Hand-over from today's visit: a specialist maker of model-helicopter parts who sells through hobby dealers.

They want a digital micro servo to tilt and lift the swashplate of a 450-class helicopter, three per machine. Their pilots want quick, exact control, and the servo works all through the flight.

- **Output at 6 V:** 0.31 N m at stall, which is 25 N on a 12.5 mm horn; 1,034°/s unloaded (0.058 s for 60°); 0.10 N m held for a whole flight.
- **Supply and signal:** 4.8 to 6 V from the receiver, 9 W at most. Pulses of 920 to 2,120 µs mean 60° to each side. A stray command must meet a hard stop inside the servo, beyond that range.
- **Lost motion at the output:** 0.5° at most.
- **Frame:** opening 23.3 × 12.3 mm; four holes on 28.2 × 7 mm for M2 or M2.5 screws; output axis 8.3 mm from the nearer row. There is 23 mm free below the frame's face. Above it, the output may end 12 mm up. 36 mm is free over the mounting ears.
- **Horns:** the customer's own, with the 25-tooth micro spline, 5 mm nominal, and an M2.5 centre screw.
- **Lead:** three-way receiver plug at 2.54 mm. It has 8 mm beside the body before it must turn, and a tug must not reach the soldering.
- **Mass:** 22 g at most, without the lead.
- **Surroundings:** dry weather, constant vibration, nearly still air under the canopy.
- **Service:** dealers change stripped gears at the counter with a screwdriver, without unsoldering.

Volume is 5,000 a year. Works cost should stay under €40.

On our side this is small milling, turning and gear cutting. Our finest hob is module 0.3, we can't grind a hardened bore under 2 mm, and the assembly bench has no time for shimming.

---

**What the swashplate asks**

The worst load is a stalled horn: 0.31 N m, with 25 N sideways on the spline. The lasting load is a third of that. Speed sets the gearing, the frame sets a body of about 23 × 12 mm, and the lost-motion limit makes every fit count.

**A motor as wide as the case**

A coreless motor has no iron in its rotor, so it reverses quickly. A brushless one would need a third phase and more parts on a very small board.

The motor is 11.7 mm across and gives 2.4 mN m at stall and 35,000 rpm unloaded. With equal length and torque in step with rotor volume, a 10 mm motor gives (10/11.7)² = 73%, or 0.23 N m at the horn. That is too little.

The large motor's bore of 11.74 leaves (12 − 11.74)/2 = 0.13 mm of side wall, which is foil. So each side has an open window, 3.1 mm wide. The wall is about 0.34 mm at the window's edges.

**Four stages beside a free output axis**

The speed asks for 35,000 rpm/172 rpm, about 203:1. Module 0.3, the gear room's half width of 5 mm and 0.15 mm of clearance limit a wheel to 31 teeth. With pinions of 7, three such stages reach only (31/7)³ = 87:1. Four stages of 7:26, 8:30, 7:31 and 7:23 give 203:1. The last has module 0.4.

At 64% efficiency, 2.4 mN m × 203 × 0.64 = 0.31 N m.

The second gear could spin loosely on the output shaft. Its wheel, 9.3 mm across, would then sweep the place where the stop posts rise, and the output's stem would have to be its bearing. Instead it stands on a bridge 0.65 mm thick over the motor's pinion. The first gear runs on the long lower pivot of the third, which saves an axis.

**Teeth that carry more at each step**

Take the last wheel with its whole stall load on one tooth's tip: 0.31 N m/4.78 mm = 65 N. The tooth is 0.90 high, 0.50 thick at its root and 2 wide, so 6 × 65 × 0.90/(2 × 0.50²) = 700 MPa. The same sum gives about 440, 190 and 110 MPa for the third, second and first wheels.

Brass yields at about 300 MPa and heat-treated 42CrMo4 at 900, enough for the first wheel and the second. The third wheel, the output gear and the three pinions after the motor's are case-hardened 16MnCr5 (over 1,000 MPa in the skin).

The pinions have a profile shift of +0.55 and the wheels −0.55, which thickens the small pinions' teeth without moving the centres. A hob cannot run out against a wheel, so each compound gear is a pinion hobbed from end to end and pressed into its wheel.

**The output on two ball bearings**

The spline has module 0.2, finer than our hobs. The output gear is therefore metal-injection moulded with its spline, stop lug and flatted tail. Moulding alone scatters more than the last mesh's 0.016 mm of backlash, so the wheel's teeth are hobbed.

A 5 × 8 × 2 bearing sits in the upper case and its boss, and a 1.5 × 6 × 2.5 one in the deck. Gear and horn together put up to about 86 N on the upper one at stall; its maker must confirm that rating. A push on the spline goes to the lower bearing and a pull to the upper one. End float is 0.1 mm; to spare shims, the depths need closer limits than ISO 2768-m's ±0.2 mm.

The lug meets two posts of the middle case at ±90°. At stall the contact carries 0.31 N m/3.4 mm = 91 N on about 0.6 × 0.95 mm, or 160 MPa. The post yields at about 275 MPa, so it bears that at rest. At full speed the rotor's 0.12 J would need 0.12 × 0.64/0.31 rad = 14° of give at the stall load, which steel gears lack. The controller must brake it in the 30° before the stop.

**Play against binding**

The second and third gears have ground 1.2 mm pivots. The third stands 6 mm from the output, whose upper bearing is 8 mm across. That leaves room for a ball bearing of 3 mm, rated for only about 20 N at rest, and the second gear's bridge is too thin for one. So both have phosphor-bronze bushes. The worst one, above the third gear, takes about 64 N at stall: 64/(1.2 × 0.8) = 67 MPa, and a third of that in steady flight; such bronze bears about 120, or 40 moving.

Pivot play is 0.01 mm. Less would bind in part of a batch. The first pinion's hardened bore cannot be ground, so it gets 0.05 mm.

**A case that lets heat out**

At 0.10 N m the motor draws about 0.48 A, and 0.48² × 4 Ω = 0.9 W becomes heat. A plastic case would hold it in. The motor is bonded into aluminium 6061-T6.

Die casting would need a tool, and every bearing seat would still be machined. At 5,000 a year, three pieces milled from bar are the better choice. They part at 7.3 and 19.7 mm above the bottom. The bridge locates the upper case with 0.02 mm of play a side, and four M1.2 screws clamp the stack.

The ears are 0.8 mm thick. A 25 N push across the case, 9.3 mm above the frame, puts 25 × 9.3/(2 × 7) = 17 N on each hole. With a lever of 2.6 mm this gives about 69 MPa at the ear's root, where 6061-T6 endures about 95.

**Angle sensor and board**

A bought 5 kΩ potentiometer under the deck reads the output directly. It also serves the cost. Its sprung D hole grips the output's tail without play, and its rotor floats, so it takes no drive load.

The board, 20.8 × 9.8 mm, lies at the bottom and is soldered to the motor's terminals. A foam cushion presses it against the motor's cap and the strain relief's foot. Its four bridge transistors are for 5 A or more, against 1.5 A at stall. Three thin wires join the sensor to the board, and none crosses a moving joint.

**The lead's way out**

A moulded TPU strain relief is bonded to the three-core ribbon. Its flange laps the end wall from inside, and the case screws squeeze its neck by 0.3 mm. A tug therefore ends at the wall. The relief stands out 6.4 mm.

**Building it and changing gears**

The upturned upper case takes its bushes, then the output gear and the third, second and first gears. The middle case closes on them. Sensor, motor, strain relief with lead, board, cover and screws follow.

Each ball bearing has one tight ring and one that slides, so the cases part by hand once the screws are out. The film seal covers only the lower seam, so a dealer leaves it and the soldering alone.

**Check against the brief**

- Stall torque 0.31 N m, 25 N at the horn: reached by calculation at 203:1, with nothing to spare. The 64% efficiency is a guess and is to be tested.
- Speed: 35,000/203 rpm gives 0.058 s for 60°, with nothing in hand for drag in the gears, so **missed** by what they drag. The ratio must come down by that share, once measured, and the gears must then beat 64% to keep 0.31 N m.
- 0.10 N m for a whole flight: 230 MPa in the last wheel's teeth, against about 300 for wrought steel; the moulded steel's fatigue, temperature and wear to be tested. 0.9 W over 25 cm² of case, at 10 W/m²K, suggests a rise of 36 K in still air.
- Supply: 6 V × 1.5 A = 9 W leaves nothing for the board's 5 mA or a winding under 4 Ω, so **missed** by a hair until the controller caps the current. Running at 4.8 V is to be tested.
- Travel: ±60° by pulse, to be tested with the controller; hard stops at ±90°, met for a stalled motor; **missed** at full speed until braking is added and tested.
- Lost motion: **missed**. Teeth 0.27°, pivots 0.24° and ball-bearing fits 0.07° make about 0.6°, and ordinary tolerances may bring 0.8°. Tighter pivots would bind, and ball bearings that fit are too weak. So the last mesh and the third gear's bearings must be laid out anew, to take out 0.8 − 0.5 = 0.3°. At nominal size the two make (0.016 + 0.01)/4.6 rad = 0.32°, so nearly all their play has to go; that this can be done in 12 mm of width must still be shown.
- Frame opening: the body, 23.1 × 12 mm with its seal, fits, but the strain relief cannot pass a closed opening. **Missed**, unless the frame parts there; a slot for the relief would run into the screw holes. The customer must say whether it does; if not, a shorter relief has to be sunk into the end wall under the sensor, and the board cut back, so that the lead can fold down within the body's outline. The room for that must still be checked.
- Holes on 28.2 × 7 mm, axis at 14.1 − 5.8 = 8.3 mm, M2.5 horn screw: met. The moulded 25-tooth spline is to be tried in the customer's horns.
- Room: 20.8 of 23 mm below the frame's face, 10.8 of 12 mm above it, 32 of 36 mm over the ears; met.
- Lead: plug met, 6.4 of 8 mm at the body met; pull to be tested.
- Mass: 19.7 of 22 g without the lead, met.
- Dry weather: suited, but the open windows let dust in; each needs a 0.1 mm film, which the frame's 12.3 mm allows. Vibration: screws have a locking patch; to be tested.
- Gear change with a screwdriver: met for the three compound gears, and for the output gear, which is sold with its upper bearing pressed on. The motor's pinion stays on the bonded and soldered motor and can't be changed alone. For that, the half below the gears is sold complete, up to the plug, as a dearer spare. It goes on with the same four screws and no soldering, so the pinion's change is met too.
- Cost: not costed; to be done before release. Bronze bushes, the potentiometer and the brass first wheel serve it.
- Shop limits: no hob under module 0.3, no small bore ground; met. No shims: open until the depths are toleranced. The first pinion's rim is only 0.37 mm thick, and 0.17 mm at its countersunk end, a weak spot, but 5 N at stall bends the rim to only about 190 MPa.

The changes for the lost motion, the ratio and the lead's way through the frame are not in the model that follows, nor are the others named above. I won't release it before all are settled.

design.py (build123d, millimetres) builds the pieces and their assembly, and ends with product, the parts list, where each made piece names the folder of its shop programs. Its other words: bodies: what moves as one, the first standing still; joins: how the copies of a body hold; joints: a tree, each at 0 in the pose drawn; stops: copies that meet at the end of a range; couples: gears, screws, belts and cables; cables: drawn only; order: each copy with the way it comes from, and how far; show: about six seconds of the product at work; yearly: how many are made in a year; spec: the ratings, loads, sizes and flows of such a product; drives: what moves each axis; tools: tool points with their payload; tolerances: datums, sizes and fits that matter, by piece. Part 1 of 2:

FILE: design.py
"""Digital micro servo for the swashplate of a model helicopter: coreless motor, four spur stages, milled aluminium case."""

import math

from build123d import *


# ---------------------------------------------------------------- case
# The three case pieces share one datum: the middle of the servo's bottom face.
CASE_L, CASE_W, CASE_H = 23, 12, 27.25
CORNER_R = 1
LOW_SEAM, DECK = 7.3, 19.7
EDGE_BREAK = 0.1
TOP_BEVEL, FOOT_BEVEL, END_BEVEL = 0.4, 0.25, 1.9
OUT_X = -5.8
BOSS_D, BOSS_TOP, BOSS_BEVEL, BOSS_HOLE = 9.4, 28.4, 0.35, 5.3
ROOT_R = 0.2  # blend at the foot of the boss
EAR_SPAN, EAR_TOP, EAR_T, EAR_R, EAR_ROOT_R = 32, 21.6, 0.8, 2, 0.5
EAR_HOLE, EAR_PITCH, NOTCH_W = 2.6, (28.2, 7), 1.9  # mates with a 23.3 x 12.3 frame opening and M2 or M2.5 screws
WINDOW_W, WINDOW_SILL = 3.1, 3
ROOM_R, GEAR_ROOM_R = 5.2, 5  # half widths of the board room and of the gear room
GEAR_ROOM_END, WHEEL_ROOM_END, WHEEL_ROOF = 5.2, 5.8, 22.5  # the gear room is longer at its foot, round the second wheel
LIP_T, LIP_H, LIP_PLAY = 0.5, 0.5, 0.02
CAVITY_R = ROOM_R - LIP_T
FLOOR = 0.6
SCREW_D, SCREW_P, SCREW_L, SCREW_PITCH = 1.2, 0.25, 22, (20.4, 9.4)
SCREW_HEAD_D, SCREW_HEAD_H, SCREW_HOLE, HEAD_HOLE, HEAD_SEAT = 1.8, 0.5, 1.3, 1.9, 0.7
SCREW_THREAD, SCREW_DRILL = 3.6, 4.4  # depths in the upper case
DRILL_POINT = 140
LEAD_IN, WIDE_LEAD_IN = 0.15, 0.3  # chamfers at small seats and shaft ends, and at the large ones

# ---------------------------------------------------------------- gear train
# Gears 2 and 3 are cut on their own shafts, whose ground pivots run in bronze bushes; gear 1 runs on the lower pivot of gear 3
# Pinion's teeth, wheel's teeth, module, and how much each gear's teeth are thinned, in modules
STAGES = [(7, 26, 0.3, 0.06), (8, 30, 0.3, 0.03), (7, 31, 0.3, 0.02), (7, 23, 0.4, 0.02)]
PRESSURE_ANGLE = 20
# The wheels have the pinions' profile shift with the other sign. The hardened pinions keep tip lands of 0.45 module.
SHIFT, PINION_ADDENDUM, WHEEL_ADDENDUM, DEDENDUM = 0.55, 0.75, 1, 1.25  # in modules
RATIOS = [wheel / pinion for pinion, wheel, _, _ in STAGES]  # 203 : 1 in all
CENTRES = [module * (pinion + wheel) / 2 for pinion, wheel, module, _ in STAGES]
MIDDLE_X = OUT_X + CENTRES[3]  # gears 1 and 3
OUTER_X = MIDDLE_X + CENTRES[2]  # gear 2, on a bridge over the motor's pinion
MOTOR_X = MIDDLE_X + CENTRES[0]
GREASE = "lithium-soap PAO grease with PTFE, NLGI 1, 0.1 g: on all teeth, pivots, bushes, thrust faces, the first gear's bore and both ball bearings"
# Lost motion at the output: 0.27 degrees in the teeth, 0.24 in the pivots and 0.07 in the fits of the ball bearings.
RUNNING_PLAY, PIVOT_PLAY, FIRST_GEAR_PLAY, BEARING_PLAY = 0.03, 0.01, 0.05, 0.005  # on the diameter
PRESS, FINE_PRESS, BEARING_PRESS = 0.025, 0.015, 0.008  # on the diameter
PIVOT_D, PIVOT_ROOT_R, LONG_PIVOT_ROOT_R = 1.2, 0.1, 0.2
BUSH_D, BUSH_FLANGE_D, BUSH_FLANGE_T, LOWER_BUSH_L, UPPER_BUSH_L = 2, 2.6, 0.2, 0.55, 0.9
BUSH_SPARE, PIVOT_SPARE = 0.05, 0.05  # a bush ends this far short of its seat's end, and a pivot of its bush's
BUSH_MOUTH, BUSH_REAM_L = 0.05, 0.9  # chamfer and reamed depth of the lower bushes' seats
FACES = [0.5, 0.7, 1.1, 2]  # face widths of the four wheels
WHEEL_GAP, END_FLOAT = 0.15, 0.1  # the shafts lie on their lower bearings, and may rise by the end float
BRIDGE_UNDER, BRIDGE_TOP = 20.6, 21.25
WHEEL_Z = [DECK + BUSH_FLANGE_T, *(BRIDGE_TOP + BUSH_FLANGE_T + sum(FACES[1:k]) + (k - 1) * WHEEL_GAP for k in (1, 2, 3))]
SEAT_D = [2.6, 2.4, 3]  # the pinions' teeth are turned down to these, and their lands are pressed into the wheels' round bores
PINION_TOP = 25.6  # of gears 2 and 3
GEAR_ROOF = PINION_TOP + END_FLOAT + BUSH_FLANGE_T
PIVOT_TOP = GEAR_ROOF + UPPER_BUSH_L - END_FLOAT
MOTOR_PINION_Z, MOTOR_PINION_L = 19.4, 1.05

# ---------------------------------------------------------------- output
SPLINE_D, SPLINE_L, SPLINE_TOP = 4.95, 3, 31.6  # 25T micro servo spline, 5 mm nominal; it passes through the upper bearing
SPLINE_TEETH, SPLINE_MODULE, SPLINE_ANGLE, SPLINE_SHIFT, SPLINE_THINNING, SPLINE_BEVEL = 25, 0.2, 30, -0.5, 0.05, 0.2
HORN_THREAD, HORN_PITCH, HORN_MOUTH = 2.5, 0.45, 2.8
HORN_THREAD_L, HORN_DRILL_L = 4, 4.8
# The output gear has a journal and a shoulder in each bearing: a push on the spline goes to the lower one, a pull to the upper one
UPPER_BEARING, LOWER_BEARING = (5, 8, 2, 12), (1.5, 6, 2.5, 6)  # open MR85 and 601X: bore, outside, width, balls
UPPER_BEARING_Z, LOWER_BEARING_Z = 25.95, DECK - LOWER_BEARING[2]
UPPER_SEAT_TOP = UPPER_BEARING_Z + UPPER_BEARING[2] + END_FLOAT
UPPER_RELIEF_D, UPPER_RELIEF_H, LOWER_RELIEF_D = 7, 0.05, 5.4  # the seats' shoulders touch the outer rings only
LOWER_MOUTH_D = 6.4  # the lower bearing's way through the bridge
# Each bearing has one tight ring and one that slides, so the cases part for a gear change and nothing is pressed through the balls
UPPER_SEAT_D, LOWER_SEAT_D = UPPER_BEARING[1] + BEARING_PLAY, LOWER_BEARING[1] - BEARING_PRESS
JOURNAL_D, LOWER_JOURNAL_D = UPPER_BEARING[0] + BEARING_PRESS, LOWER_BEARING[0] - BEARING_PLAY
HUB_D = 5.7
STEM_D, STEM_DRAFT, STEM_ROOT_R = 2.2, 0.5, 0.2  # passes the third wheel
TAIL_D, TAIL_FLAT, TAIL_END, TAIL_LEAD_IN = 1.4, 0.4, 14.2, 0.25  # turns the potentiometer; the flat's distance from the axis
LUG_W, LUG_H, LUG_INNER_R, LUG_OUTER_R = 1.6, 1.2, 2.2, 3.8  # stop lug under the wheel
POST_T, POST_TOP = 2, WHEEL_Z[3] - WHEEL_GAP  # the two posts that it meets
TRAVEL, COMMANDED = 90, 60  # degrees each way to the stops, and for pulses of 920 to 2120 microseconds

# ---------------------------------------------------------------- motor, sensor, board
MOTOR_D, MOTOR_FACE, CAN_END, CAP_END = 11.7, 19.1, 4.8, 3.1
CAP_KEY_W, CAP_KEY_H = 1, 0.6
MOTOR_BORE = MOTOR_D + 0.04  # bond line
CAN_EDGE_R = 0.4
CAN_T, MOTOR_NOSE_D, MOTOR_NOSE_H, NOSE_HOLE = 0.5, 2.6, 0.2, 3.5
PIP_D, PIP_H, PIP_X, PIP_HOLE, PIP_HOLE_L = 1.5, 0.5, 3.8, 1.55, 0.7  # one pip on the motor's face sets its angle and its polarity
MOTOR_SHAFT_D = 1
TERMINAL_D, TERMINAL_Y, TERMINAL_HOLE, TERMINAL_BOSS_D = 0.6, 3.3, 0.8, 1.4
POT_W, POT_H, POT_R, POT_FACE, POT_SEAT_H, POT_PLAY = 7.5, 2.5, 2, 16.7, 2, 0.1
POT_LUG_Y, POT_LUG_PITCH, POT_LUG_L = 3, 1.5, 1.2
PAD_T = 0.1
# The cushion holds the board up against the two bosses of the motor's cap and the foot of the strain relief
CUSHION_L, CUSHION_W, CUSHION_T, CUSHION_SQUEEZE, CUSHION_X = 12, 4, 0.6, 0.2, 1.6  # lies between the solder joints, which are clipped to 0.3
BOARD_L, BOARD_W, BOARD_T = 20.8, 9.8, 0.8
BOARD_X, BOARD_Z = -0.3, FLOOR + PAD_T + CUSHION_T - CUSHION_SQUEEZE
BOARD_TOP = BOARD_Z + BOARD_T
LEAD_PAD_X, LEAD_PAD_PITCH, LEAD_PAD_HOLE = -5.9, 1.6, 0.8
POT_PAD_Y, POT_PAD_HOLE = 3.3, 0.5
SEAL_D, SEAL_T, SEAL_Z = 10, 0.1, 5.4

# ---------------------------------------------------------------- lead
CORE_D, POT_WIRE_D = 1.3, 0.6
# The strain relief is bonded to the ribbon over its whole length, and its flange lies 1 mm behind the walls all round
RIBBON_GRIP, POT_WIRE_BOW = 0.15, 1  # the strain relief is this much tighter than the ribbon; slack of the sensor's wires
RELIEF_Z, RELIEF_L = 6, 6.4
RELIEF_ROOT, RELIEF_TIP, RELIEF_R = (6.2, 3.4), (4.7, 2.2), 0.4  # width and height
NECK_W, NECK_H, NECK_L = 5, 2 * (LOW_SEAM - RELIEF_Z), 0.8
NECK_SQUEEZE = 0.3  # the case screws close the notch on the neck by this much
FLANGE_LAP, FLANGE_T, FLANGE_R, FLANGE_PLAY = 1, 1.2, 0.6, 0.1
FLANGE_W, FLANGE_H = NECK_W + 2 * FLANGE_LAP, NECK_H + 2 * FLANGE_LAP
FOOT_W, FOOT_T = 3, 0.9  # the flange's foot stands on the board's end
FLANGE_ROOM_W, FLANGE_ROOM_L, FLANGE_ROOM_R = 7.4, 3, 0.8
PLUG_L, PLUG_W, PLUG_H, PLUG_PITCH = 14, 7.9, 2.6, 2.54  # JR servo plug, for 0.64 mm square pins
PLUG_GRIP_L, PLUG_STEP, PLUG_KEY = 5.1, 0.2, 0.45
LATCH_X, LATCH_L, LATCH_NOTCH, PLUG_MOUTH, PLUG_FUNNEL = 8.8, 2.4, 0.3, 1.3, 0.35
PLUG_AT, PLUG_HEADING = (-24.1, -20.7), -24
LEAD_ROUTE = [
    ((-21.2, 0, 6.1), (-0.3, 0.6, -0.7)), ((-23.6, -1.8, 5.7), (-0.1, 0.5, -0.9)), ((-28.3, -3.5, 4.4), (0.2, 0.4, -0.9)),
    ((-32.8, -4.8, 3.1), (0.2, 0.2, -1)), ((-34.2, -8, 2.3), (0.2, 0.1, -1)), ((-33, -11.4, 2.1), (0.2, 0.2, -1)),
    ((-29.8, -13.9, 1.9), (0, 0.1, -1)), ((-25.5, -13.9, 1.9), (0, 0.1, -1)), ((-21.3, -12.7, 1.9), (-0.1, 0.3, -1)),
    ((-16.9, -12.1, 2), (0, 0.4, -0.9)), ((-7.9, -13.6, 2.1), (0.1, 0.5, -0.9)), ((-1.9, -14.5, 2.1), (0.1, 0.5, -0.8)),
    ((1.8, -16.6, 2), (0.3, 0.2, -0.9)), ((1, -19.9, 2), (-0.2, 0, -1)), ((-1.7, -20.2, 2.5), (-0.1, 0.5, -0.8)),
    ((-6.8, -18.5, 3.4), (0.1, 0.6, -0.8)), ((-14.8, -15.8, 6), (0, 0.8, -0.6)), ((-22.1, -13.8, 9.1), (0, 0.9, -0.4)),
    ((-28.8, -12.8, 12.2), (-0.1, 0.9, -0.4)), ((-33.5, -12.1, 14), (0.2, 1, -0.1)), ((-37.2, -11.6, 12.5), (0.2, 0.9, -0.3)),
    ((-37.5, -12.9, 8.9), (0.4, 0.9, -0.2)), ((-33.8, -14.6, 7.8), (0.4, 0.9, -0.1)), ((-26.9, -18.2, 7.9), (0.5, 0.9, -0.1)),
    ((-17.9, -22.3, 8), (0.4, 0.9, -0.1)), ((-9.4, -25.6, 8.1), (0.4, 0.9, -0.1)), ((-2.6, -28.1, 7.9), (0.3, 0.9, -0.1)),
    ((-0.1, -29.2, 4.7), (0.3, 0.9, -0.1)), ((-2.6, -28.5, 1.3), (0.4, 0.9, -0.1)), ((-8.5, -26.2, 2.6), (0.3, 0.9, -0.1)),
    ((-17, -22.9, 4), (0.4, 0.9, -0.1)), ((-25.7, -19.2, 4.9), (0.4, 0.9, -0.1)), ((-31.5, -16.8, 6.2), (0.2, 1, -0.1)),
    ((-35, -16.3, 4.8), (0.2, 1, -0.2)), ((-33.4, -17.5, 1.6), (0.5, 0.9, -0.2)), ((-29.3, -18.8, 1.3), (0.6, 1.5, 0)),
]

LOW = (Align.CENTER, Align.CENTER, Align.MIN)
HIGH = (Align.CENTER, Align.CENTER, Align.MAX)
FROM_REAR = (Align.MIN, Align.CENTER, Align.CENTER)
SCREWS = [(i * SCREW_PITCH[0] / 2, j * SCREW_PITCH[1] / 2) for i, j in ((1, 1), (-1, 1), (-1, -1), (1, -1))]
LOWER_BUSHES = [(MIDDLE_X, DECK), (OUTER_X, BRIDGE_TOP)]  # x, and the face under the flange


def level(z):
    return Plane.XY.offset(z)


def point_length(d):
    """Length of a drill's point."""
    return d / 2 / math.tan(math.radians(DRILL_POINT / 2))


def edges_at(part, z):
    return part.edges().filter_by(lambda e: abs(e.bounding_box().min.Z - z) + abs(e.bounding_box().max.Z - z) < 1e-4)


def rims(part, z, d):
    """The round edges of that diameter at that height."""
    return edges_at(part, z).filter_by(GeomType.CIRCLE).filter_by(lambda e: abs(2 * e.radius - d) < 1e-4)


def footprint():
    with BuildSketch() as sketch:
        RectangleRounded(CASE_L, CASE_W, CORNER_R)
    return sketch.sketch


def room(r, end):
    """A round-ended room, its ends centred on the output axis and on x = end."""
    with BuildSketch() as sketch:
        with Locations(((OUT_X + end) / 2, 0)):
            SlotCenterToCenter(end - OUT_X, 2 * r)
    return sketch.sketch


def ear_outline():
    with BuildSketch() as sketch:
        RectangleRounded(EAR_SPAN, CASE_W, EAR_R)
        with GridLocations(EAR_SPAN, 0, 2, 1):
            SlotCenterToCenter(EAR_SPAN - EAR_PITCH[0], NOTCH_W, mode=Mode.SUBTRACT)
    return sketch.sketch


def wheel_room(stage):
    """Radius of the room that a wheel needs."""
    return wheel_teeth(stage)[3] / 2 + WHEEL_GAP


def spigot():
    """The bridge's outline, which locates the upper case."""
    return room(GEAR_ROOM_R - LIP_PLAY, WHEEL_ROOM_END)


def flange_room():
    with BuildSketch() as sketch:
        with Locations((-CASE_L / 2 + NECK_L + FLANGE_ROOM_L / 2, 0)):
            RectangleRounded(FLANGE_ROOM_L, FLANGE_ROOM_W, FLANGE_ROOM_R)
    return sketch.sketch


def make_upper_case():
    with BuildPart() as case:
        # gear housing with bevelled top edges
        extrude(level(DECK) * footprint(), CASE_H - DECK)
        chamfer(edges_at(case, CASE_H), TOP_BEVEL)
        chamfer(edges_at(case, DECK), EDGE_BREAK)
        with BuildSketch(Plane.XZ):
            Polygon((CASE_L / 2 - END_BEVEL, CASE_H), (CASE_L / 2, CASE_H - END_BEVEL), (CASE_L / 2, CASE_H), align=None)
        extrude(amount=CASE_W, both=True, mode=Mode.SUBTRACT)
        # ears, blended into the end walls
        with BuildPart() as ears:
            extrude(level(EAR_TOP - EAR_T) * ear_outline(), EAR_T + EAR_ROOT_R)
            with BuildPart(mode=Mode.SUBTRACT) as step:
                with BuildSketch(level(EAR_TOP)):
                    Rectangle(2 * EAR_SPAN, EAR_SPAN)
                    add(footprint(), mode=Mode.SUBTRACT)
                extrude(amount=EAR_T)
                fillet(step.faces().sort_by(Axis.Z)[0].inner_wires()[0].edges(), EAR_ROOT_R)
            with Locations((0, 0, EAR_TOP)), GridLocations(*EAR_PITCH, 2, 2):
                CounterSinkHole(EAR_HOLE / 2, EAR_HOLE / 2 + EDGE_BREAK, 2 * EAR_T, 90)
        # bearing boss
        with BuildSketch(level(CASE_H)), Locations((OUT_X, 0)):
            Circle(BOSS_D / 2)
        extrude(amount=BOSS_TOP - CASE_H)
        chamfer(edges_at(case, BOSS_TOP), BOSS_BEVEL)
        fillet(rims(case, CASE_H, BOSS_D), ROOT_R)
        # gear room
        extrude(level(DECK) * room(GEAR_ROOM_R, GEAR_ROOM_END), GEAR_ROOF - DECK, mode=Mode.SUBTRACT)
        extrude(level(DECK) * room(GEAR_ROOM_R, WHEEL_ROOM_END), WHEEL_ROOF - DECK, mode=Mode.SUBTRACT)
        chamfer(case.faces().sort_by(Axis.Z)[0].inner_wires()[0].edges(), WIDE_LEAD_IN)
        # the spline's hole with its broken edge
        with Locations((OUT_X, 0, BOSS_TOP)):
            CounterSinkHole(BOSS_HOLE / 2, BOSS_HOLE / 2 + EDGE_BREAK, BOSS_TOP - GEAR_ROOF, 90)
        # bearing seat
        with Locations((OUT_X, 0, GEAR_ROOF)):
            Cylinder(UPPER_SEAT_D / 2, UPPER_SEAT_TOP - GEAR_ROOF, align=LOW, mode=Mode.SUBTRACT)
            Cylinder(UPPER_RELIEF_D / 2, UPPER_SEAT_TOP + UPPER_RELIEF_H - GEAR_ROOF, align=LOW, mode=Mode.SUBTRACT)
        chamfer(rims(case, GEAR_ROOF, UPPER_SEAT_D), WIDE_LEAD_IN)
        # seats of the bushes
        with Locations((MIDDLE_X, 0, GEAR_ROOF), (OUTER_X, 0, GEAR_ROOF)):
            Cylinder(BUSH_D / 2, UPPER_BUSH_L + BUSH_SPARE, align=LOW, mode=Mode.SUBTRACT)
        chamfer(rims(case, GEAR_ROOF, BUSH_D), EDGE_BREAK)
        # blind threads for the case screws
        core = SCREW_D - SCREW_P
        with Locations(level(DECK)), Locations(*SCREWS):
            Cylinder(SCREW_D / 2, SCREW_THREAD, align=LOW, mode=Mode.SUBTRACT)
            Cylinder(core / 2, SCREW_DRILL, align=LOW, mode=Mode.SUBTRACT)
    return case.part


def make_middle_case():
    with BuildPart() as case:
        extrude(level(LOW_SEAM) * footprint(), DECK - LOW_SEAM)
        chamfer(edges_at(case, DECK) + edges_at(case, LOW_SEAM), EDGE_BREAK)
        # bridge, and on it the two stop posts
        extrude(level(DECK) * spigot(), BRIDGE_TOP - DECK)
        with BuildSketch(level(BRIDGE_TOP)):
            add(spigot())
            with Locations((OUT_X + LUG_W / 2, 0)):
                Rectangle(POST_T, CASE_W, align=(Align.MIN, Align.CENTER), mode=Mode.INTERSECT)
            with Locations((MIDDLE_X, 0)):
                Circle(wheel_room(2), mode=Mode.SUBTRACT)
        extrude(amount=POST_TOP - BRIDGE_TOP)
        # room for the first wheel, and the lower bearing's way in
        with BuildSketch(level(DECK)):
            with Locations((MIDDLE_X, 0)):
                Circle(wheel_room(0))
            with Locations((OUT_X, 0)):
                Circle(LOWER_MOUTH_D / 2)
        extrude(amount=POST_TOP - DECK, mode=Mode.SUBTRACT)
        # lip that locates the bottom cover
        with BuildPart() as lip:
            extrude(level(LOW_SEAM) * room(ROOM_R - LIP_PLAY, MOTOR_X), -LIP_H)
            chamfer(edges_at(lip, LOW_SEAM - LIP_H), EDGE_BREAK)
            with Locations((OUT_X, 0, LOW_SEAM)):
                Box(CASE_W, FLANGE_ROOM_W, LIP_H, align=HIGH, mode=Mode.SUBTRACT)
        # motor bore with a window to each side
        foot = LOW_SEAM - LIP_H
        with BuildSketch(level(foot)), Locations((MOTOR_X, 0)):
            Circle(MOTOR_BORE / 2)
            Rectangle(WINDOW_W, 2 * CASE_W)
        extrude(amount=MOTOR_FACE - foot, mode=Mode.SUBTRACT)
        # wiring room and the potentiometer's square seat
        extrude(level(foot) * room(CAVITY_R, MOTOR_X), POT_FACE - POT_SEAT_H - foot, mode=Mode.SUBTRACT)
        with BuildSketch(level(POT_FACE)), Locations((OUT_X, 0)):
            RectangleRounded(POT_W + POT_PLAY, POT_W + POT_PLAY, POT_R + POT_PLAY / 2)
        extrude(amount=-POT_SEAT_H, mode=Mode.SUBTRACT)
        # room for the strain relief's flange
        extrude(level(LOW_SEAM) * flange_room(), FLANGE_LAP + FLANGE_PLAY, mode=Mode.SUBTRACT)
        # blind holes for the motor's pinion and its pip
        with Locations((MOTOR_X, 0, MOTOR_FACE)):
            Cylinder(NOSE_HOLE / 2, BRIDGE_UNDER - MOTOR_FACE, align=LOW, mode=Mode.SUBTRACT)
            with Locations((PIP_X, 0)):
                Cylinder(PIP_HOLE / 2, PIP_HOLE_L, align=LOW, mode=Mode.SUBTRACT)
        # seats of the bearing and the bushes, screw holes
        with Locations((OUT_X, 0, DECK)):
            CounterBoreHole(LOWER_RELIEF_D / 2, LOWER_SEAT_D / 2, LOWER_BEARING[2], DECK - POT_FACE)
        chamfer(rims(case, DECK, LOWER_SEAT_D), LEAD_IN)
        for x, top in LOWER_BUSHES:
            with Locations((x, 0, top)):
                CounterSinkHole(BUSH_D / 2, BUSH_D / 2 + BUSH_MOUTH, BUSH_REAM_L, 90)
        with Locations(level(DECK)), Locations(*SCREWS):
            Hole(SCREW_HOLE / 2, DECK - LOW_SEAM)
    return case.part


def make_bottom_cover():
    with BuildPart() as cover:
        extrude(footprint(), LOW_SEAM)
        chamfer(edges_at(cover, 0), FOOT_BEVEL)
        chamfer(edges_at(cover, LOW_SEAM), EDGE_BREAK)
        # board room
        extrude(level(FLOOR) * room(ROOM_R, MOTOR_X), LOW_SEAM - FLOOR, mode=Mode.SUBTRACT)
        # the motor's end, and the feet of the windows
        with BuildSketch(level(WINDOW_SILL)), Locations((MOTOR_X, 0)):
            Circle(MOTOR_BORE / 2 + LIP_PLAY)
            Rectangle(WINDOW_W, 2 * CASE_W)
        extrude(amount=LOW_SEAM - WINDOW_SILL, mode=Mode.SUBTRACT)
        # notch for the strain relief's neck, and room for its flange
        with Locations((-CASE_L / 2, 0, LOW_SEAM)):
            Box(4 * NECK_L, NECK_W, NECK_H, align=HIGH, mode=Mode.SUBTRACT)
        extrude(level(LOW_SEAM) * flange_room(), -(NECK_H + FLANGE_LAP + FLANGE_PLAY), mode=Mode.SUBTRACT)
        # sunk screw heads
        with Locations(*SCREWS):
            Cylinder(SCREW_HOLE / 2, LOW_SEAM, align=LOW, mode=Mode.SUBTRACT)
            Cylinder(HEAD_HOLE / 2, HEAD_SEAT, align=LOW, mode=Mode.SUBTRACT)
    return cover.part


# ---------------------------------------------------------------- gears
def pinion_teeth(stage):
    """Teeth, module, shift, tip diameter and thinning."""
    teeth, _, module, thinning = STAGES[stage]
    return teeth, module, SHIFT, module * (teeth + 2 * SHIFT + 2 * PINION_ADDENDUM), thinning


def wheel_teeth(stage):
    _, teeth, module, thinning = STAGES[stage]
    return teeth, module, -SHIFT, module * (teeth - 2 * SHIFT + 2 * WHEEL_ADDENDUM), thinning


def toothed(teeth, module, shift, tip_d, thinning, angle=PRESSURE_ANGLE):
    """Outline of involute teeth, the first of them on +x."""
    alpha = math.radians(angle)
    base, root, tip = module * teeth / 2 * math.cos(alpha), module * (teeth / 2 - DEDENDUM + shift), tip_d / 2
    involute = lambda a: math.tan(a) - a
    thickness = math.pi / 2 + 2 * shift * math.tan(alpha) - thinning
    half = lambda r: thickness / teeth + involute(alpha) - involute(math.acos(min(base / r, 1)))
    polar = lambda r, a: (r * math.cos(a), r * math.sin(a))
    start = base if base > root + 0.1 * module else root
    radii = [start + (tip - start) * (k / 4) ** 1.5 for k in range(5)]
    pitch = 2 * math.pi / teeth
    with BuildSketch() as sketch:
        with BuildLine():
            for middle in (k * pitch for k in range(teeth)):
                for side in (-1, 1):
                    if start > root:
                        Line(polar(root, middle + side * half(root)), polar(start, middle + side * half(start)))
                    Spline([polar(r, middle + side * half(r)) for r in radii])
                ThreePointArc(polar(tip, middle - half(tip)), polar(tip, middle), polar(tip, middle + half(tip)))
                ThreePointArc(polar(root, middle + half(root)), polar(root, middle + pitch / 2), polar(root, middle + pitch - half(root)))
        make_face()
    return sketch.sketch


def pinion_length(k):
    """Over the teeth of the pinion of compound gear k (0 to 2); gear 3 stands on the first one."""
    return (PINION_TOP if k else WHEEL_Z[2]) - WHEEL_Z[k]


def seat_diameter(k):
    return SEAT_D[k] + PRESS


def pinion_body(k):
    """Its teeth run from end to end, and are turned down where the wheel is pressed on."""
    with BuildPart() as pinion:
        extrude(toothed(*pinion_teeth(k + 1)), pinion_length(k))
        with BuildSketch():
            Circle(ROOM_R)
            Circle(seat_diameter(k) / 2, mode=Mode.SUBTRACT)
        extrude(amount=FACES[k], mode=Mode.SUBTRACT)
    return pinion.part


def pivots(k):
    """Length and root radius of the lower and of the upper pivot of gear 2 (k = 1) or gear 3."""
    foot = LOWER_BUSHES[2 - k][1] - LOWER_BUSH_L + PIVOT_SPARE
    return (WHEEL_Z[k] - foot, LONG_PIVOT_ROOT_R if k == 2 else PIVOT_ROOT_R), (PIVOT_TOP - PINION_TOP, PIVOT_ROOT_R)


def pinion_shaft(k):
    (below, lower_r), (above, upper_r) = pivots(k)
    length = pinion_length(k)
    with BuildPart() as shaft:
        add(pinion_body(k))
        with Locations((0, 0, -below)):
            Cylinder(PIVOT_D / 2, below + length + above, align=LOW)
        fillet(rims(shaft, 0, PIVOT_D), lower_r)
        fillet(rims(shaft, length, PIVOT_D), upper_r)
        chamfer(edges_at(shaft, -below) + edges_at(shaft, length + above), EDGE_BREAK)
    return shaft.part


def compound_wheel(k):
    with BuildPart() as wheel:
        extrude(toothed(*wheel_teeth(k)), FACES[k])
        Hole(SEAT_D[k] / 2)
        chamfer(rims(wheel, FACES[k], SEAT_D[k]), EDGE_BREAK)
    return wheel.part


def make_pinion_1():
    # Its bore is too small to grind, so its play allows for the quench; that is 0.04 degrees at the output
    bore = PIVOT_D + FIRST_GEAR_PLAY
    with BuildPart() as pinion:
        add(pinion_body(0))
        with Locations((0, 0, pinion_length(0))):
            CounterSinkHole(bore / 2, bore / 2 + LONG_PIVOT_ROOT_R, pinion_length(0), 90)
    return pinion.part


def make_pinion_2():
    return pinion_shaft(1)


def make_pinion_3():
    return pinion_shaft(2)


def make_wheel_1():
    return compound_wheel(0)


def make_wheel_2():
    return compound_wheel(1)


def make_wheel_3():
    return compound_wheel(2)


def make_motor_pinion():
    with BuildPart() as pinion:
        extrude(toothed(*pinion_teeth(0)), MOTOR_PINION_L)
        Cylinder((MOTOR_SHAFT_D - FINE_PRESS) / 2, MOTOR_PINION_L, align=LOW, mode=Mode.SUBTRACT)
    return pinion.part


def bush(length):
    """Flanged; z = 0 is the face that bears on the case. It is pressed in on a shouldered sizing pin as long as itself, so its bore is sized last, in a blind seat too."""
    bore = PIVOT_D + PIVOT_PLAY
    with BuildPart() as part:
        Cylinder((BUSH_D + PRESS) / 2, length, align=HIGH)
        chamfer(edges_at(part, -length), EDGE_BREAK)
        Cylinder(BUSH_FLANGE_D / 2, BUSH_FLANGE_T, align=LOW)
        with Locations((0, 0, BUSH_FLANGE_T)):
            CounterSinkHole(bore / 2, bore / 2 + PIVOT_ROOT_R, length + BUSH_FLANGE_T, 90)
    return part.part


def make_lower_bush():
    return bush(LOWER_BUSH_L)


def make_upper_bush():
    return bush(UPPER_BUSH_L)


def d_section(d, flat):
    with BuildSketch() as sketch:
        Circle(d / 2)
        with Locations((flat, 0)):
            Rectangle(d, d, align=(Align.MIN, Align.CENTER), mode=Mode.SUBTRACT)
    return sketch.sketch


def spline():
    """The spline with its bevelled end, at its height on the output gear."""
    top = SPLINE_TOP - WHEEL_Z[3]
    with BuildPart() as teeth:
        extrude(level(top - SPLINE_L) * toothed(SPLINE_TEETH, SPLINE_MODULE, SPLINE_SHIFT, SPLINE_D, SPLINE_THINNING, SPLINE_ANGLE), SPLINE_L)
        with BuildSketch(Plane.XZ):
            Polygon((SPLINE_D / 2 - SPLINE_BEVEL, top), (SPLINE_D, top - SPLINE_D / 2 - SPLINE_BEVEL), (SPLINE_D, top), align=None)
        revolve(axis=Axis.Z, mode=Mode.SUBTRACT)
    return teeth.part


def output_body(wheel, stock=0):
    """The output gear without its thread; z = 0 is the underside of the wheel, whose outline is given. stock stays on the journals and their shoulders."""
    top, shoulder, stem_l = SPLINE_TOP - WHEEL_Z[3], UPPER_BEARING_Z - WHEEL_Z[3], WHEEL_Z[3] - DECK
    journal_end, tail_end = LOWER_BEARING_Z - WHEEL_Z[3], TAIL_END - WHEEL_Z[3]
    with BuildPart() as shaft:
        # wheel, hub and upper journal
        extrude(wheel, FACES[3])
        Cylinder(HUB_D / 2, shoulder + stock, align=LOW)
        Cylinder(JOURNAL_D / 2 + stock, top - SPLINE_L, align=LOW)
        add(spline())
        # stem and lower journal
        Cone(STEM_D / 2 - stem_l * math.tan(math.radians(STEM_DRAFT)), STEM_D / 2, stem_l + stock, align=HIGH)
        fillet(rims(shaft, 0, STEM_D), STEM_ROOT_R)
        Cylinder(LOWER_JOURNAL_D / 2 + stock, -journal_end, align=HIGH)
        chamfer(edges_at(shaft, journal_end), EDGE_BREAK)
        # flatted tail
        extrude(level(tail_end) * d_section(TAIL_D, TAIL_FLAT), -tail_end)
        chamfer(edges_at(shaft, tail_end), TAIL_LEAD_IN)
        # stop lug
        with BuildSketch():
            Circle(LUG_OUTER_R)
            with Locations((LUG_INNER_R, 0)):
                Rectangle(LUG_OUTER_R, LUG_W, align=(Align.MIN, Align.CENTER), mode=Mode.INTERSECT)
        extrude(amount=-LUG_H)
    return shaft.part


def make_output_gear():
    # Its blank is moulded in steel, since the spline is finer than any hob
    with BuildPart() as gear:
        add(output_body(toothed(*wheel_teeth(3))))
        # thread for the horn's screw
        with Locations((0, 0, SPLINE_TOP - WHEEL_Z[3])):
            CounterSinkHole(HORN_THREAD / 2, HORN_MOUTH / 2, HORN_THREAD_L, 90)
            Cylinder((HORN_THREAD - HORN_PITCH) / 2, HORN_DRILL_L, align=HIGH, mode=Mode.SUBTRACT)
    return gear.part


# ---------------------------------------------------------------- soft pieces and the board
def relief_body():
    """The strain relief without its hole; x = 0 is the case's end face."""
    with BuildPart() as body:
        for x, size in ((0, RELIEF_ROOT), (-RELIEF_L, RELIEF_TIP)):
            with BuildSketch(Plane.YZ.offset(x)):
                RectangleRounded(*size, RELIEF_R)
        loft()
        # neck, flange and foot
        Box(NECK_L, NECK_W, NECK_H + NECK_SQUEEZE, align=FROM_REAR)
        with BuildSketch() as flange:
            with Locations((NECK_L, 0)):
                Rectangle(FLANGE_T, FLANGE_W, align=(Align.MIN, Align.CENTER))
            fillet(flange.vertices().group_by(Axis.X)[0], FLANGE_R)
        extrude(amount=FLANGE_H / 2, both=True)
        with Locations((NECK_L, 0, 0)):
            Box(FOOT_T, FOOT_W, RELIEF_Z - BOARD_TOP, align=(Align.MIN, Align.CENTER, Align.MAX))
    return body.part


def ribbon_section():
    with BuildSketch() as sketch:
        SlotCenterToCenter(2 * CORE_D, CORE_D - RIBBON_GRIP)
    return sketch.sketch


def make_strain_relief():
    with BuildPart() as relief:
        add(relief_body())
        extrude(Plane.YZ * ribbon_section(), RELIEF_L, both=True, mode=Mode.SUBTRACT)
    return relief.part


def make_insulating_pad():
    with BuildPart() as pad:
        with BuildSketch():
            SlotOverall(BOARD_L, BOARD_W)
        extrude(amount=PAD_T)
    return pad.part


def make_board_cushion():
    with BuildPart() as cushion:
        with BuildSketch():
            SlotOverall(CUSHION_L, CUSHION_W)
        extrude(amount=CUSHION_T)
    return cushion.part


def make_seal():
    with BuildPart() as seal:
        Cylinder(SEAL_D / 2, SEAL_T, align=LOW)
    return seal.part


# Solder holes, from the board's middle
LEAD_PADS = [(LEAD_PAD_X - BOARD_X, k * LEAD_PAD_PITCH) for k in (-1, 0, 1)]
POT_PADS = [(OUT_X + (k + 1) * POT_LUG_PITCH - BOARD_X, POT_PAD_Y) for k in (-1, 0, 1)]
MOTOR_PADS = [(MOTOR_X - BOARD_X, k * TERMINAL_Y) for k in (-1, 1)]


def make_control_board():
    with BuildPart() as board:
        with BuildSketch():
            SlotOverall(BOARD_L, BOARD_W)
            for places, d in ((LEAD_PADS, LEAD_PAD_HOLE), (POT_PADS, POT_PAD_HOLE), (MOTOR_PADS, TERMINAL_HOLE)):
                with Locations(*places):
                    Circle(d / 2, mode=Mode.SUBTRACT)
        extrude(amount=BOARD_T)
    return board.part


# ---------------------------------------------------------------- bought pieces
def bearing_ring(size, outer):
    """The inner ring of an open ball bearing, or its outer ring with the balls."""
    bore, outside, width, balls = size
    section, track = (outside - bore) / 2, (bore + outside) / 4
    ring_t, ball_d = 0.23 * section, 0.63 * section
    with BuildPart() as ring:
        with BuildSketch(Plane.XZ):
            with Locations((outside / 2 - ring_t if outer else bore / 2, 0)):
                Rectangle(ring_t, width, align=(Align.MIN, Align.MIN))
            if not outer:
                with Locations((track, width / 2)):
                    Circle(ball_d / 2 + 0.01, mode=Mode.SUBTRACT)
        revolve(axis=Axis.Z)
        if outer:
            with Locations((0, 0, width / 2)), PolarLocations(track, balls):
                Sphere(ball_d / 2, rotation=(0, 0, 90))
    return ring.part


def make_case_screw():
    with BuildPart() as screw:
        Cylinder(SCREW_HEAD_D / 2, SCREW_HEAD_H, align=LOW)
        fillet(edges_at(screw, SCREW_HEAD_H), 0.2)
        Cylinder(SCREW_D / 2, SCREW_L, align=HIGH)
        chamfer(edges_at(screw, -SCREW_L), LEAD_IN)
        with BuildSketch(level(SCREW_HEAD_H)):
            Rectangle(1.2, 0.3)
            Rectangle(0.3, 1.2)
        extrude(amount=-0.4, mode=Mode.SUBTRACT)
    return screw.part


# The motor's pieces, except the terminals, have their origin in its front face.
CAN_L, MOTOR_L = MOTOR_FACE - CAN_END, MOTOR_FACE - CAP_END
MAGNET_D, MAGNET_L, CUP_D, CUP_T, CUP_L, CAP_SPIGOT = 8.8, 11, 10.3, 0.55, 11.6, 1


def cap_keys():
    with BuildPart() as keys:
        with BuildSketch(Plane.XZ), Locations((0, -CAN_L)):
            SlotOverall(2 * CAP_KEY_H, CAP_KEY_W, rotation=90)
        extrude(amount=MOTOR_D, both=True)
        with BuildSketch(level(-MOTOR_L)):
            Circle(MOTOR_D / 2)
            Circle(MOTOR_D / 2 - CAN_T, mode=Mode.SUBTRACT)
        extrude(amount=MOTOR_L, mode=Mode.INTERSECT)
    return keys.part


def make_motor_can():
    """Steel can with the front bush, the locating pip and the fixed magnet."""
    with BuildPart() as can:
        Cylinder(MOTOR_D / 2, CAN_L, align=HIGH)
        fillet(edges_at(can, 0), CAN_EDGE_R)
        with BuildSketch(level(-CAN_T)):
            Circle(MOTOR_D / 2 - CAN_T)
        extrude(amount=-CAN_L, mode=Mode.SUBTRACT)
        Cylinder(MAGNET_D / 2, MAGNET_L, align=HIGH)
        Cylinder(MOTOR_NOSE_D / 2, MOTOR_NOSE_H, align=LOW)
        Hole((MOTOR_SHAFT_D + RUNNING_PLAY) / 2)
        with Locations((PIP_X, 0)):
            Cylinder(PIP_D / 2, PIP_H, align=LOW)
        chamfer(edges_at(can, PIP_H), LEAD_IN)
        add(cap_keys(), mode=Mode.SUBTRACT)
    return can.part


def make_motor_cap():
    """Brush holder, with a boss round each terminal on which the board seats."""
    with BuildPart() as cap:
        with Locations((0, 0, -MOTOR_L)):
            Cylinder(MOTOR_D / 2, MOTOR_L - CAN_L, align=LOW)
            Cylinder(MOTOR_D / 2 - CAN_T, MOTOR_L - CAN_L + CAP_SPIGOT, align=LOW)
            with GridLocations(0, 2 * TERMINAL_Y, 1, 2):
                Cylinder(TERMINAL_BOSS_D / 2, CAP_END - BOARD_TOP, align=HIGH)
                Cylinder(TERMINAL_D / 2, 2 * (MOTOR_L - CAN_L), mode=Mode.SUBTRACT)
        add(cap_keys())
        with Locations((0, 0, -CAN_L - 0.5)):
            Cylinder(1.05, CAN_L, align=LOW, mode=Mode.SUBTRACT)
    return cap.part


def make_motor_terminal():
    with BuildPart() as terminal:
        Cylinder(TERMINAL_D / 2, CAN_END - BOARD_Z, align=LOW)
    return terminal.part


def make_motor_rotor():
    """Shaft, commutator and the ironless copper cup."""
    with BuildPart() as rotor:
        with Locations((0, 0, -CAN_L + CAP_SPIGOT + 0.4)):
            Cylinder(CUP_D / 2, CUP_L, align=LOW)
            with Locations((0, 0, 1)):
                Cylinder(CUP_D / 2 - CUP_T, CUP_L, align=LOW, mode=Mode.SUBTRACT)
        with Locations((0, 0, -CAN_L - 0.45)):
            Cylinder(1, MOTOR_L - CAN_L + CAP_SPIGOT, align=LOW)
            Cylinder(MOTOR_SHAFT_D / 2, CAN_L + 0.45 + MOTOR_PINION_Z - MOTOR_FACE + MOTOR_PINION_L, align=LOW)
    return rotor.part


# The potentiometer's pieces have their origin in its front face.
WIPER_D, WIPER_T, ROTOR_D, POT_WALL = 6, 1.3, 3.6, 0.55
ROTOR_FLOAT = 0.3  # on the diameter: the rotor follows the tail, and its housing takes no side load
TAIL_PLAY, TAIL_GRIP = 0.04, 0.04  # round the tail, and by how much the sprung flat presses it
TONGUE_T, TONGUE_L, TONGUE_SLIT = 0.35, 2.2, 0.25
POT_LUGS = [(k * POT_LUG_PITCH, POT_LUG_Y) for k in (-1, 0, 1)]


def make_potentiometer():
    with BuildPart() as pot:
        with BuildSketch():
            RectangleRounded(POT_W, POT_W, POT_R)
        extrude(amount=-POT_H)
        chamfer(edges_at(pot, 0), LEAD_IN)
        with Locations((0, 0, -POT_WALL)):
            Cylinder((WIPER_D + ROTOR_FLOAT) / 2, POT_H - 2 * POT_WALL, align=HIGH, mode=Mode.SUBTRACT)
        Cylinder((ROTOR_D + ROTOR_FLOAT) / 2, POT_H, align=HIGH, mode=Mode.SUBTRACT)
        with Locations(level(-POT_H)), Locations(*POT_LUGS):
            Box(0.8, 0.3, POT_LUG_L, align=HIGH)
    return pot.part


def make_sensor_rotor():
    """The potentiometer's hollow rotor. A slit behind the flat of its D hole leaves a spring that keeps it on the tail without play."""
    flat = TAIL_FLAT - TAIL_GRIP - TAIL_PLAY / 2
    with BuildPart() as rotor:
        Cylinder(ROTOR_D / 2, POT_H, align=HIGH)
        with Locations((0, 0, -POT_H / 2)):
            Cylinder(WIPER_D / 2, WIPER_T)
        extrude(d_section(TAIL_D + TAIL_PLAY, flat), -POT_H, mode=Mode.SUBTRACT)
        chamfer(rotor.faces().sort_by(Axis.Z)[-1].inner_wires()[0].edges(), LEAD_IN)
        with BuildSketch(), Locations((flat + TONGUE_T + TONGUE_SLIT / 2, 0)):
            SlotOverall(TONGUE_L, TONGUE_SLIT, rotation=90)
        extrude(amount=-POT_H, mode=Mode.SUBTRACT)
    return rotor.part


# The plug's origin is in the middle of its rear end; its mouths face +x.
SOCKET_W, CONTACT_W, CONTACT_L, CONTACT_START = 1.8, 1.7, 11.5, 1.8


def make_plug_housing():
    with BuildPart() as plug:
        Box(PLUG_GRIP_L, PLUG_W, PLUG_H, align=FROM_REAR)
        with BuildSketch(Plane.YZ) as nose:
            Rectangle(PLUG_W - 2 * PLUG_STEP, PLUG_H)
            chamfer(nose.vertices().group_by(Axis.Y)[-1], PLUG_KEY)
        extrude(amount=PLUG_L)
        with GridLocations(0, PLUG_PITCH, 1, 3):
            with Locations((0, 0, -0.1)):
                Box(CONTACT_START + CONTACT_L, SOCKET_W, SOCKET_W, align=FROM_REAR, mode=Mode.SUBTRACT)
            # latch windows in the underside
            with Locations((LATCH_X, 0, -PLUG_H / 2)):
                Box(LATCH_L, 1.2, 1, align=FROM_REAR, mode=Mode.SUBTRACT)
        # the notch of the latch windows runs right across
        with Locations((LATCH_X, 0, -PLUG_H / 2)):
            Box(LATCH_L, PLUG_W, 2 * LATCH_NOTCH, align=FROM_REAR, mode=Mode.SUBTRACT)
        # mouths, each with a funnel
        with BuildSketch(Plane.YZ.offset(PLUG_L)), Locations((0, -0.1)), GridLocations(PLUG_PITCH, 0, 3, 1):
            Rectangle(PLUG_MOUTH, PLUG_MOUTH)
        extrude(amount=-1, mode=Mode.SUBTRACT)
        chamfer([edge for wire in plug.faces().sort_by(Axis.X)[-1].inner_wires() for edge in wire.edges()], PLUG_FUNNEL)
    return plug.part


def make_socket_contact():
    with BuildPart() as contact:
        Box(CONTACT_L, CONTACT_W, CONTACT_W, align=FROM_REAR)
        with BuildSketch(Plane.YZ):
            Circle(CORE_D / 2)
        extrude(amount=CONTACT_L / 3, mode=Mode.SUBTRACT)
        with BuildSketch(Plane.YZ.offset(CONTACT_L)):
            Rectangle(1.2, 1.2)
        extrude(amount=-CONTACT_L / 2, mode=Mode.SUBTRACT)
    return contact.part


# ---------------------------------------------------------------- places
PLUG = Location((*PLUG_AT, PLUG_H / 2), (0, 0, PLUG_HEADING))
CONTACTS = [PLUG * Pos(CONTACT_START, k * PLUG_PITCH, -0.1) for k in (-1, 0, 1)]
MOTOR = Pos(MOTOR_X, 0, MOTOR_FACE)
POT = Pos(OUT_X, 0, POT_FACE)


def turned(x, z, angle):
    return Location((x, 0, z), (0, 0, angle))


def course(points, first, last):
    """A cable's points, each with its direction."""
    points = [Vector(p) for p in points]
    curve = Spline(points, tangents=(first, last))
    return [["case", [round(v, 2) for v in p], [round(v, 3) for v in curve.tangent_at(p)]] for p in points]


def lead_core(k):
    """Core k of the ribbon (-1 signal, 0 plus, 1 ground), from the board through the strain relief to its contact."""
    inside = [(-CASE_L / 2 + x, k * CORE_D, RELIEF_Z) for x in (NECK_L + FLANGE_T, -RELIEF_L / 2, -RELIEF_L)]
    outside = [Vector(at) + Vector(across) * k * CORE_D for at, across in LEAD_ROUTE]
    end = CONTACTS[k + 1]
    way = course([(LEAD_PAD_X, k * LEAD_PAD_PITCH, BOARD_TOP), *inside, *outside, (end * Pos(-CONTACT_START, 0, 0)).position, (end * Pos(CONTACT_L / 3, 0, 0)).position], (0, 0, 1), end.x_axis.direction)
    for step in way[1:4]:
        step[2] = [-1, 0, 0]
    way[-2][2] = way[-1][2]
    return way


def sensor_wire(k):
    lug, pad = POT_LUGS[k], POT_PADS[k]
    top, foot = Vector(OUT_X + lug[0], lug[1], POT_FACE - POT_H - POT_LUG_L), Vector(BOARD_X + pad[0], pad[1], BOARD_TOP)
    return course([top, (top + foot) / 2 + Vector(POT_WIRE_BOW, 0, 0), foot], (0, 0, -1), (0, 0, -1))

if __name__ == "__main__":
    lower_bush, upper_bush = make_lower_bush(), make_upper_bush()
    screw, terminal, contact = make_case_screw(), make_motor_terminal(), make_socket_contact()
    assembly = Compound(children=[
        make_middle_case(),  # Middle case-1
        make_upper_case(),  # Upper case-1
        make_bottom_cover(),  # Bottom cover-1
        *[Location((x, y, HEAD_SEAT), (180, 0, 0)) * screw for x, y in SCREWS],  # Case screw
        MOTOR * make_motor_can(),  # Motor can-1
        MOTOR * make_motor_cap(),  # Motor cap-1
        *[Pos(BOARD_X + x, y, BOARD_Z) * terminal for x, y in MOTOR_PADS],  # Motor terminal
        MOTOR * make_motor_rotor(),  # Motor rotor-1
        turned(MOTOR_X, MOTOR_PINION_Z, 180) * make_motor_pinion(),  # Motor pinion-1
        *[Pos(x, 0, z) * lower_bush for x, z in LOWER_BUSHES],  # Lower bush
        *[Location((x, 0, GEAR_ROOF), (180, 0, 0)) * upper_bush for x in (MIDDLE_X, OUTER_X)],  # Upper bush
        turned(MIDDLE_X, WHEEL_Z[0], 180 / STAGES[0][1]) * make_wheel_1(),  # First wheel-1
        turned(MIDDLE_X, WHEEL_Z[0], 0) * make_pinion_1(),  # First pinion-1
        turned(OUTER_X, WHEEL_Z[1], 180 + 180 / STAGES[1][1]) * make_wheel_2(),  # Second wheel-1
        turned(OUTER_X, WHEEL_Z[1], 180) * make_pinion_2(),  # Second pinion-1
        turned(MIDDLE_X, WHEEL_Z[2], 180 / STAGES[2][1]) * make_wheel_3(),  # Third wheel-1
        turned(MIDDLE_X, WHEEL_Z[2], 180) * make_pinion_3(),  # Third pinion-1
        turned(OUT_X, WHEEL_Z[3], 180) * make_output_gear(),  # Output gear-1
        Pos(OUT_X, 0, UPPER_BEARING_Z) * bearing_ring(UPPER_BEARING, True),  # Upper bearing outer ring-1
        Pos(OUT_X, 0, UPPER_BEARING_Z) * bearing_ring(UPPER_BEARING, False),  # Upper bearing inner ring-1
        Pos(OUT_X, 0, LOWER_BEARING_Z) * bearing_ring(LOWER_BEARING, True),  # Lower bearing outer ring-1
        Pos(OUT_X, 0, LOWER_BEARING_Z) * bearing_ring(LOWER_BEARING, False),  # Lower bearing inner ring-1
        POT * make_potentiometer(),  # Potentiometer-1
        POT * Rot(0, 0, 180) * make_sensor_rotor(),  # Sensor rotor-1
        Pos(BOARD_X, 0, BOARD_Z) * make_control_board(),  # Control board-1
        Pos(BOARD_X, 0, FLOOR) * make_insulating_pad(),  # Insulating pad-1
        Pos(CUSHION_X, 0, FLOOR + PAD_T) * make_board_cushion(),  # Board cushion-1
        Pos(-CASE_L / 2, 0, RELIEF_Z) * make_strain_relief(),  # Strain relief-1
        Location((CASE_L / 2, 0, SEAL_Z), (0, 90, 0)) * make_seal(),  # Inspection seal-1
        PLUG * make_plug_housing(),  # Plug housing-1
        *[place * contact for place in CONTACTS],  # Socket contact
    ])

ALUMINIUM, BRASS, BRONZE = "aluminium 6061-T6", "brass C360", "phosphor bronze"
TOUGH_STEEL, GEAR_STEEL = "alloy steel 42CrMo4", "case-hardening steel 16MnCr5"
MOTOR_UNIT = "coreless DC motor 11.7 x 16, 6 V, 4 ohm, 35000 rpm, 2.4 mN m at stall, with locating pip"
POT_UNIT = "servo potentiometer 5 kohm linear, 7.5 mm square, 220 degrees, hollow rotor with a sprung D hole for 1.4"
PLUG_UNIT = "JR servo plug, 3 crimp sockets at 2.54 mm, 3 A"
UPPER_UNIT, LOWER_UNIT = "open ball bearing MR85 5 x 8 x 2, greased", "open ball bearing 601X 1.5 x 6 x 2.5, greased"
UP, DOWN = [0, 0, 1], [0, 0, -1]

product = {
    "name": "Digital micro servo, coreless, metal gears",
    "yearly": 5000,
    "pieces": {
        "Upper case": {"folder": "upper_case", "material": ALUMINIUM, "finish": "aluminium",
                       "threads": [{"male": False, "d": SCREW_D, "pitch": SCREW_P, "from": [x, y, DECK], "to": [x, y, DECK + SCREW_THREAD]} for x, y in SCREWS]},
        "Middle case": {"folder": "middle_case", "material": ALUMINIUM, "finish": "#9c1a24 anodised aluminium"},
        "Bottom cover": {"folder": "bottom_cover", "material": ALUMINIUM, "finish": "aluminium"},
        "Output gear": {"folder": "output_gear", "material": GEAR_STEEL, "finish": "#6a6a68 steel"},
        "Motor pinion": {"folder": "motor_pinion", "material": TOUGH_STEEL, "finish": "steel"},
        "First wheel": {"folder": "wheel_1", "material": BRASS, "finish": "brass"},
        "First pinion": {"folder": "pinion_1", "material": GEAR_STEEL, "finish": "steel"},
        "Second wheel": {"folder": "wheel_2", "material": TOUGH_STEEL, "finish": "steel"},
        "Second pinion": {"folder": "pinion_2", "material": GEAR_STEEL, "finish": "steel"},
        "Third wheel": {"folder": "wheel_3", "material": GEAR_STEEL, "finish": "steel"},
        "Third pinion": {"folder": "pinion_3", "material": GEAR_STEEL, "finish": "steel"},
        "Lower bush": {"folder": "lower_bush", "material": BRONZE, "finish": "bronze"},
        "Upper bush": {"folder": "upper_bush", "material": BRONZE, "finish": "bronze"},
        "Control board": {"folder": "control_board", "material": "FR4", "finish": "green"},
        "Strain relief": {"folder": "strain_relief", "material": "TPU", "finish": "black rubber"},
        "Insulating pad": {"folder": "insulating_pad", "material": "PET", "finish": "#c8841e plastic"},
        "Board cushion": {"folder": "board_cushion", "material": "foam", "finish": "black rubber"},
        "Inspection seal": {"folder": "inspection_seal", "material": "PET", "finish": "#d4d6d8 plastic"},
        "Case screw": {"bought": "servo case screw M1.2x22, cross-recessed pan head 1.8 x 0.5, with locking patch", "material": "steel", "finish": "steel", "grams": 0.19,
                       "threads": [{"male": True, "d": SCREW_D, "pitch": SCREW_P, "from": [0, 0, 0], "to": [0, 0, -SCREW_L]}]},
        "Upper bearing outer ring": {"bought": UPPER_UNIT, "material": "bearing steel 100Cr6", "finish": "steel", "grams": 0.18},
        "Upper bearing inner ring": {"bought": UPPER_UNIT, "material": "bearing steel 100Cr6", "finish": "steel", "grams": 0.08},
        "Lower bearing outer ring": {"bought": LOWER_UNIT, "material": "bearing steel 100Cr6", "finish": "steel", "grams": 0.25},
        "Lower bearing inner ring": {"bought": LOWER_UNIT, "material": "bearing steel 100Cr6", "finish": "steel", "grams": 0.06},
        "Motor can": {"bought": MOTOR_UNIT, "material": "steel", "finish": "#a39a8c steel", "grams": 5.2},
        "Motor cap": {"bought": MOTOR_UNIT, "material": "PBT-GF30", "finish": "black plastic", "grams": 0.3},
        "Motor terminal": {"bought": MOTOR_UNIT, "material": "brass C260", "finish": "brass", "grams": 0.01},
        "Motor rotor": {"bought": MOTOR_UNIT, "material": "copper", "finish": "copper", "grams": 0.95},
        "Potentiometer": {"bought": POT_UNIT, "material": "PBT-GF30", "finish": "black plastic", "grams": 0.18},
        "Sensor rotor": {"bought": POT_UNIT, "material": "acetal (POM)", "finish": "white plastic", "grams": 0.07},
        "Plug housing": {"bought": PLUG_UNIT, "material": "PA6", "finish": "black plastic", "grams": 0.18},
        "Socket contact": {"bought": PLUG_UNIT, "material": "phosphor bronze", "finish": "brass", "grams": 0.06},
    },
    "bodies": {
        "case": ["Middle case-1"],
        "output": ["Output gear-1", "Sensor rotor-1", "Upper bearing inner ring-1", "Lower bearing inner ring-1"],
        "third gear": ["Third wheel-1", "Third pinion-1"],
        "second gear": ["Second wheel-1", "Second pinion-1"],
        "first gear": ["First wheel-1", "First pinion-1"],
        "rotor": ["Motor rotor-1", "Motor pinion-1"],
    },
    "joins": [
        ["Motor can-1", "Middle case-1", "glue"], ["Potentiometer-1", "Middle case-1", "glue"],
        *[[f"{end} bush-{k}", f"{case} case-1", "press"] for end, case in (("Lower", "Middle"), ("Upper", "Upper")) for k in (1, 2)],
        ["Upper bearing inner ring-1", "Output gear-1", "press"], ["Lower bearing outer ring-1", "Middle case-1", "press"],
        ["Sensor rotor-1", "Output gear-1", "press"],
        ["Motor pinion-1", "Motor rotor-1", "press"],
        *[[f"{n} pinion-1", f"{n} wheel-1", "press"] for n in ("First", "Second", "Third")],
        ["Motor terminal-1", "Control board-1", "solder"], ["Motor terminal-2", "Control board-1", "solder"],
        ["Insulating pad-1", "Bottom cover-1", "glue"], ["Board cushion-1", "Insulating pad-1", "glue"],  # self-adhesive, as is the seal
        ["Inspection seal-1", "Bottom cover-1", "glue"], ["Inspection seal-1", "Middle case-1", "glue"],
    ],
    "joints": [
        {"name": "output", "type": "hinge", "on": "case", "moves": "output", "at": [OUT_X, 0, UPPER_BEARING_Z + UPPER_BEARING[2] / 2], "axis": UP, "range": [-TRAVEL, TRAVEL]},
        {"name": "third gear", "type": "hinge", "on": "case", "moves": "third gear", "at": [MIDDLE_X, 0, WHEEL_Z[3]], "axis": UP},
        {"name": "second gear", "type": "hinge", "on": "case", "moves": "second gear", "at": [OUTER_X, 0, WHEEL_Z[2]], "axis": UP},
        # Gear 1 runs on the pivot of gear 3; its angle is counted from the case
        {"name": "first gear", "type": "hinge", "on": "case", "moves": "first gear", "at": [MIDDLE_X, 0, BRIDGE_TOP], "axis": UP},
        {"name": "rotor", "type": "hinge", "on": "case", "moves": "rotor", "at": [MOTOR_X, 0, MOTOR_FACE], "axis": UP},
    ],
    "stops": [{"joint": "output", "at": end, "between": ["Output gear-1", "Middle case-1"]} for end in (-TRAVEL, TRAVEL)],
    "couples": [
        {"follows": "third gear", "drive": "output", "ratio": -RATIOS[3], "between": ["Third pinion-1", "Output gear-1"]},
        {"follows": "second gear", "drive": "third gear", "ratio": -RATIOS[2], "between": ["Second pinion-1", "Third wheel-1"]},
        {"follows": "first gear", "drive": "second gear", "ratio": -RATIOS[1], "between": ["First pinion-1", "Second wheel-1"]},
        {"follows": "rotor", "drive": "first gear", "ratio": -RATIOS[0], "between": ["Motor pinion-1", "First wheel-1"]},
    ],
    "lubricant": GREASE,
    # The milled seats of the upper bushes are held as close as the reamed ones of the lower bushes.
    "tolerances": {"Upper case": {"general": "ISO 2768-mK", "features": [
        {"at": [x, 0, GEAR_ROOF + UPPER_BUSH_L / 2], "d": BUSH_D, "size": "H7"} for x in (MIDDLE_X, OUTER_X)]}},
    # At 6 V and greased: 2.4 mN m x 203 x 0.64 = 0.31 N m at stall, a third of it for good; 35000 rpm / 203 = 0.058 s for 60 degrees.
    "drives": [{"joint": "output", "by": ["Motor can-1", "Motor rotor-1"], "rated": 0.1, "peak": 0.31, "speed": 1034, "brake": False}],
    "tools": [{"on": "Output gear-1", "at": [OUT_X, 0, SPLINE_TOP], "payload_kg": 2.5}],
    # Rails: V+ is 4.8 to 6 V from the receiver, 1.5 A at stall, on the red core and back on the brown one (26 AWG, contacts for 3 A).
    #        3.3 V, 5 mA comes from the board's regulator and feeds the controller and the potentiometer.
    # Motor: bridge of two P and two N transistors, each for 5 A or more; its two terminals are soldered into the board.
    #        The bridge drives, coasts or brakes (1.5 A at most, round its two N transistors); it brakes before each reversal.
    # Potentiometer: three wires to 3.3 V, the controller's analogue input and ground.
    # Command: the orange core, to the controller's timer input. There is no brake or stop button: the receiver's supply stops the drive.
    "cables": [
        *[{"d": CORE_D, "finish": finish, "through": lead_core(k)} for k, finish in ((-1, "#ff9a36 plastic"), (0, "#ee1c14 plastic"), (1, "#5a3328 plastic"))],
        *[{"d": POT_WIRE_D, "finish": finish, "through": sensor_wire(k)} for k, finish in enumerate(("red plastic", "yellow plastic", "black plastic"))],
    ],
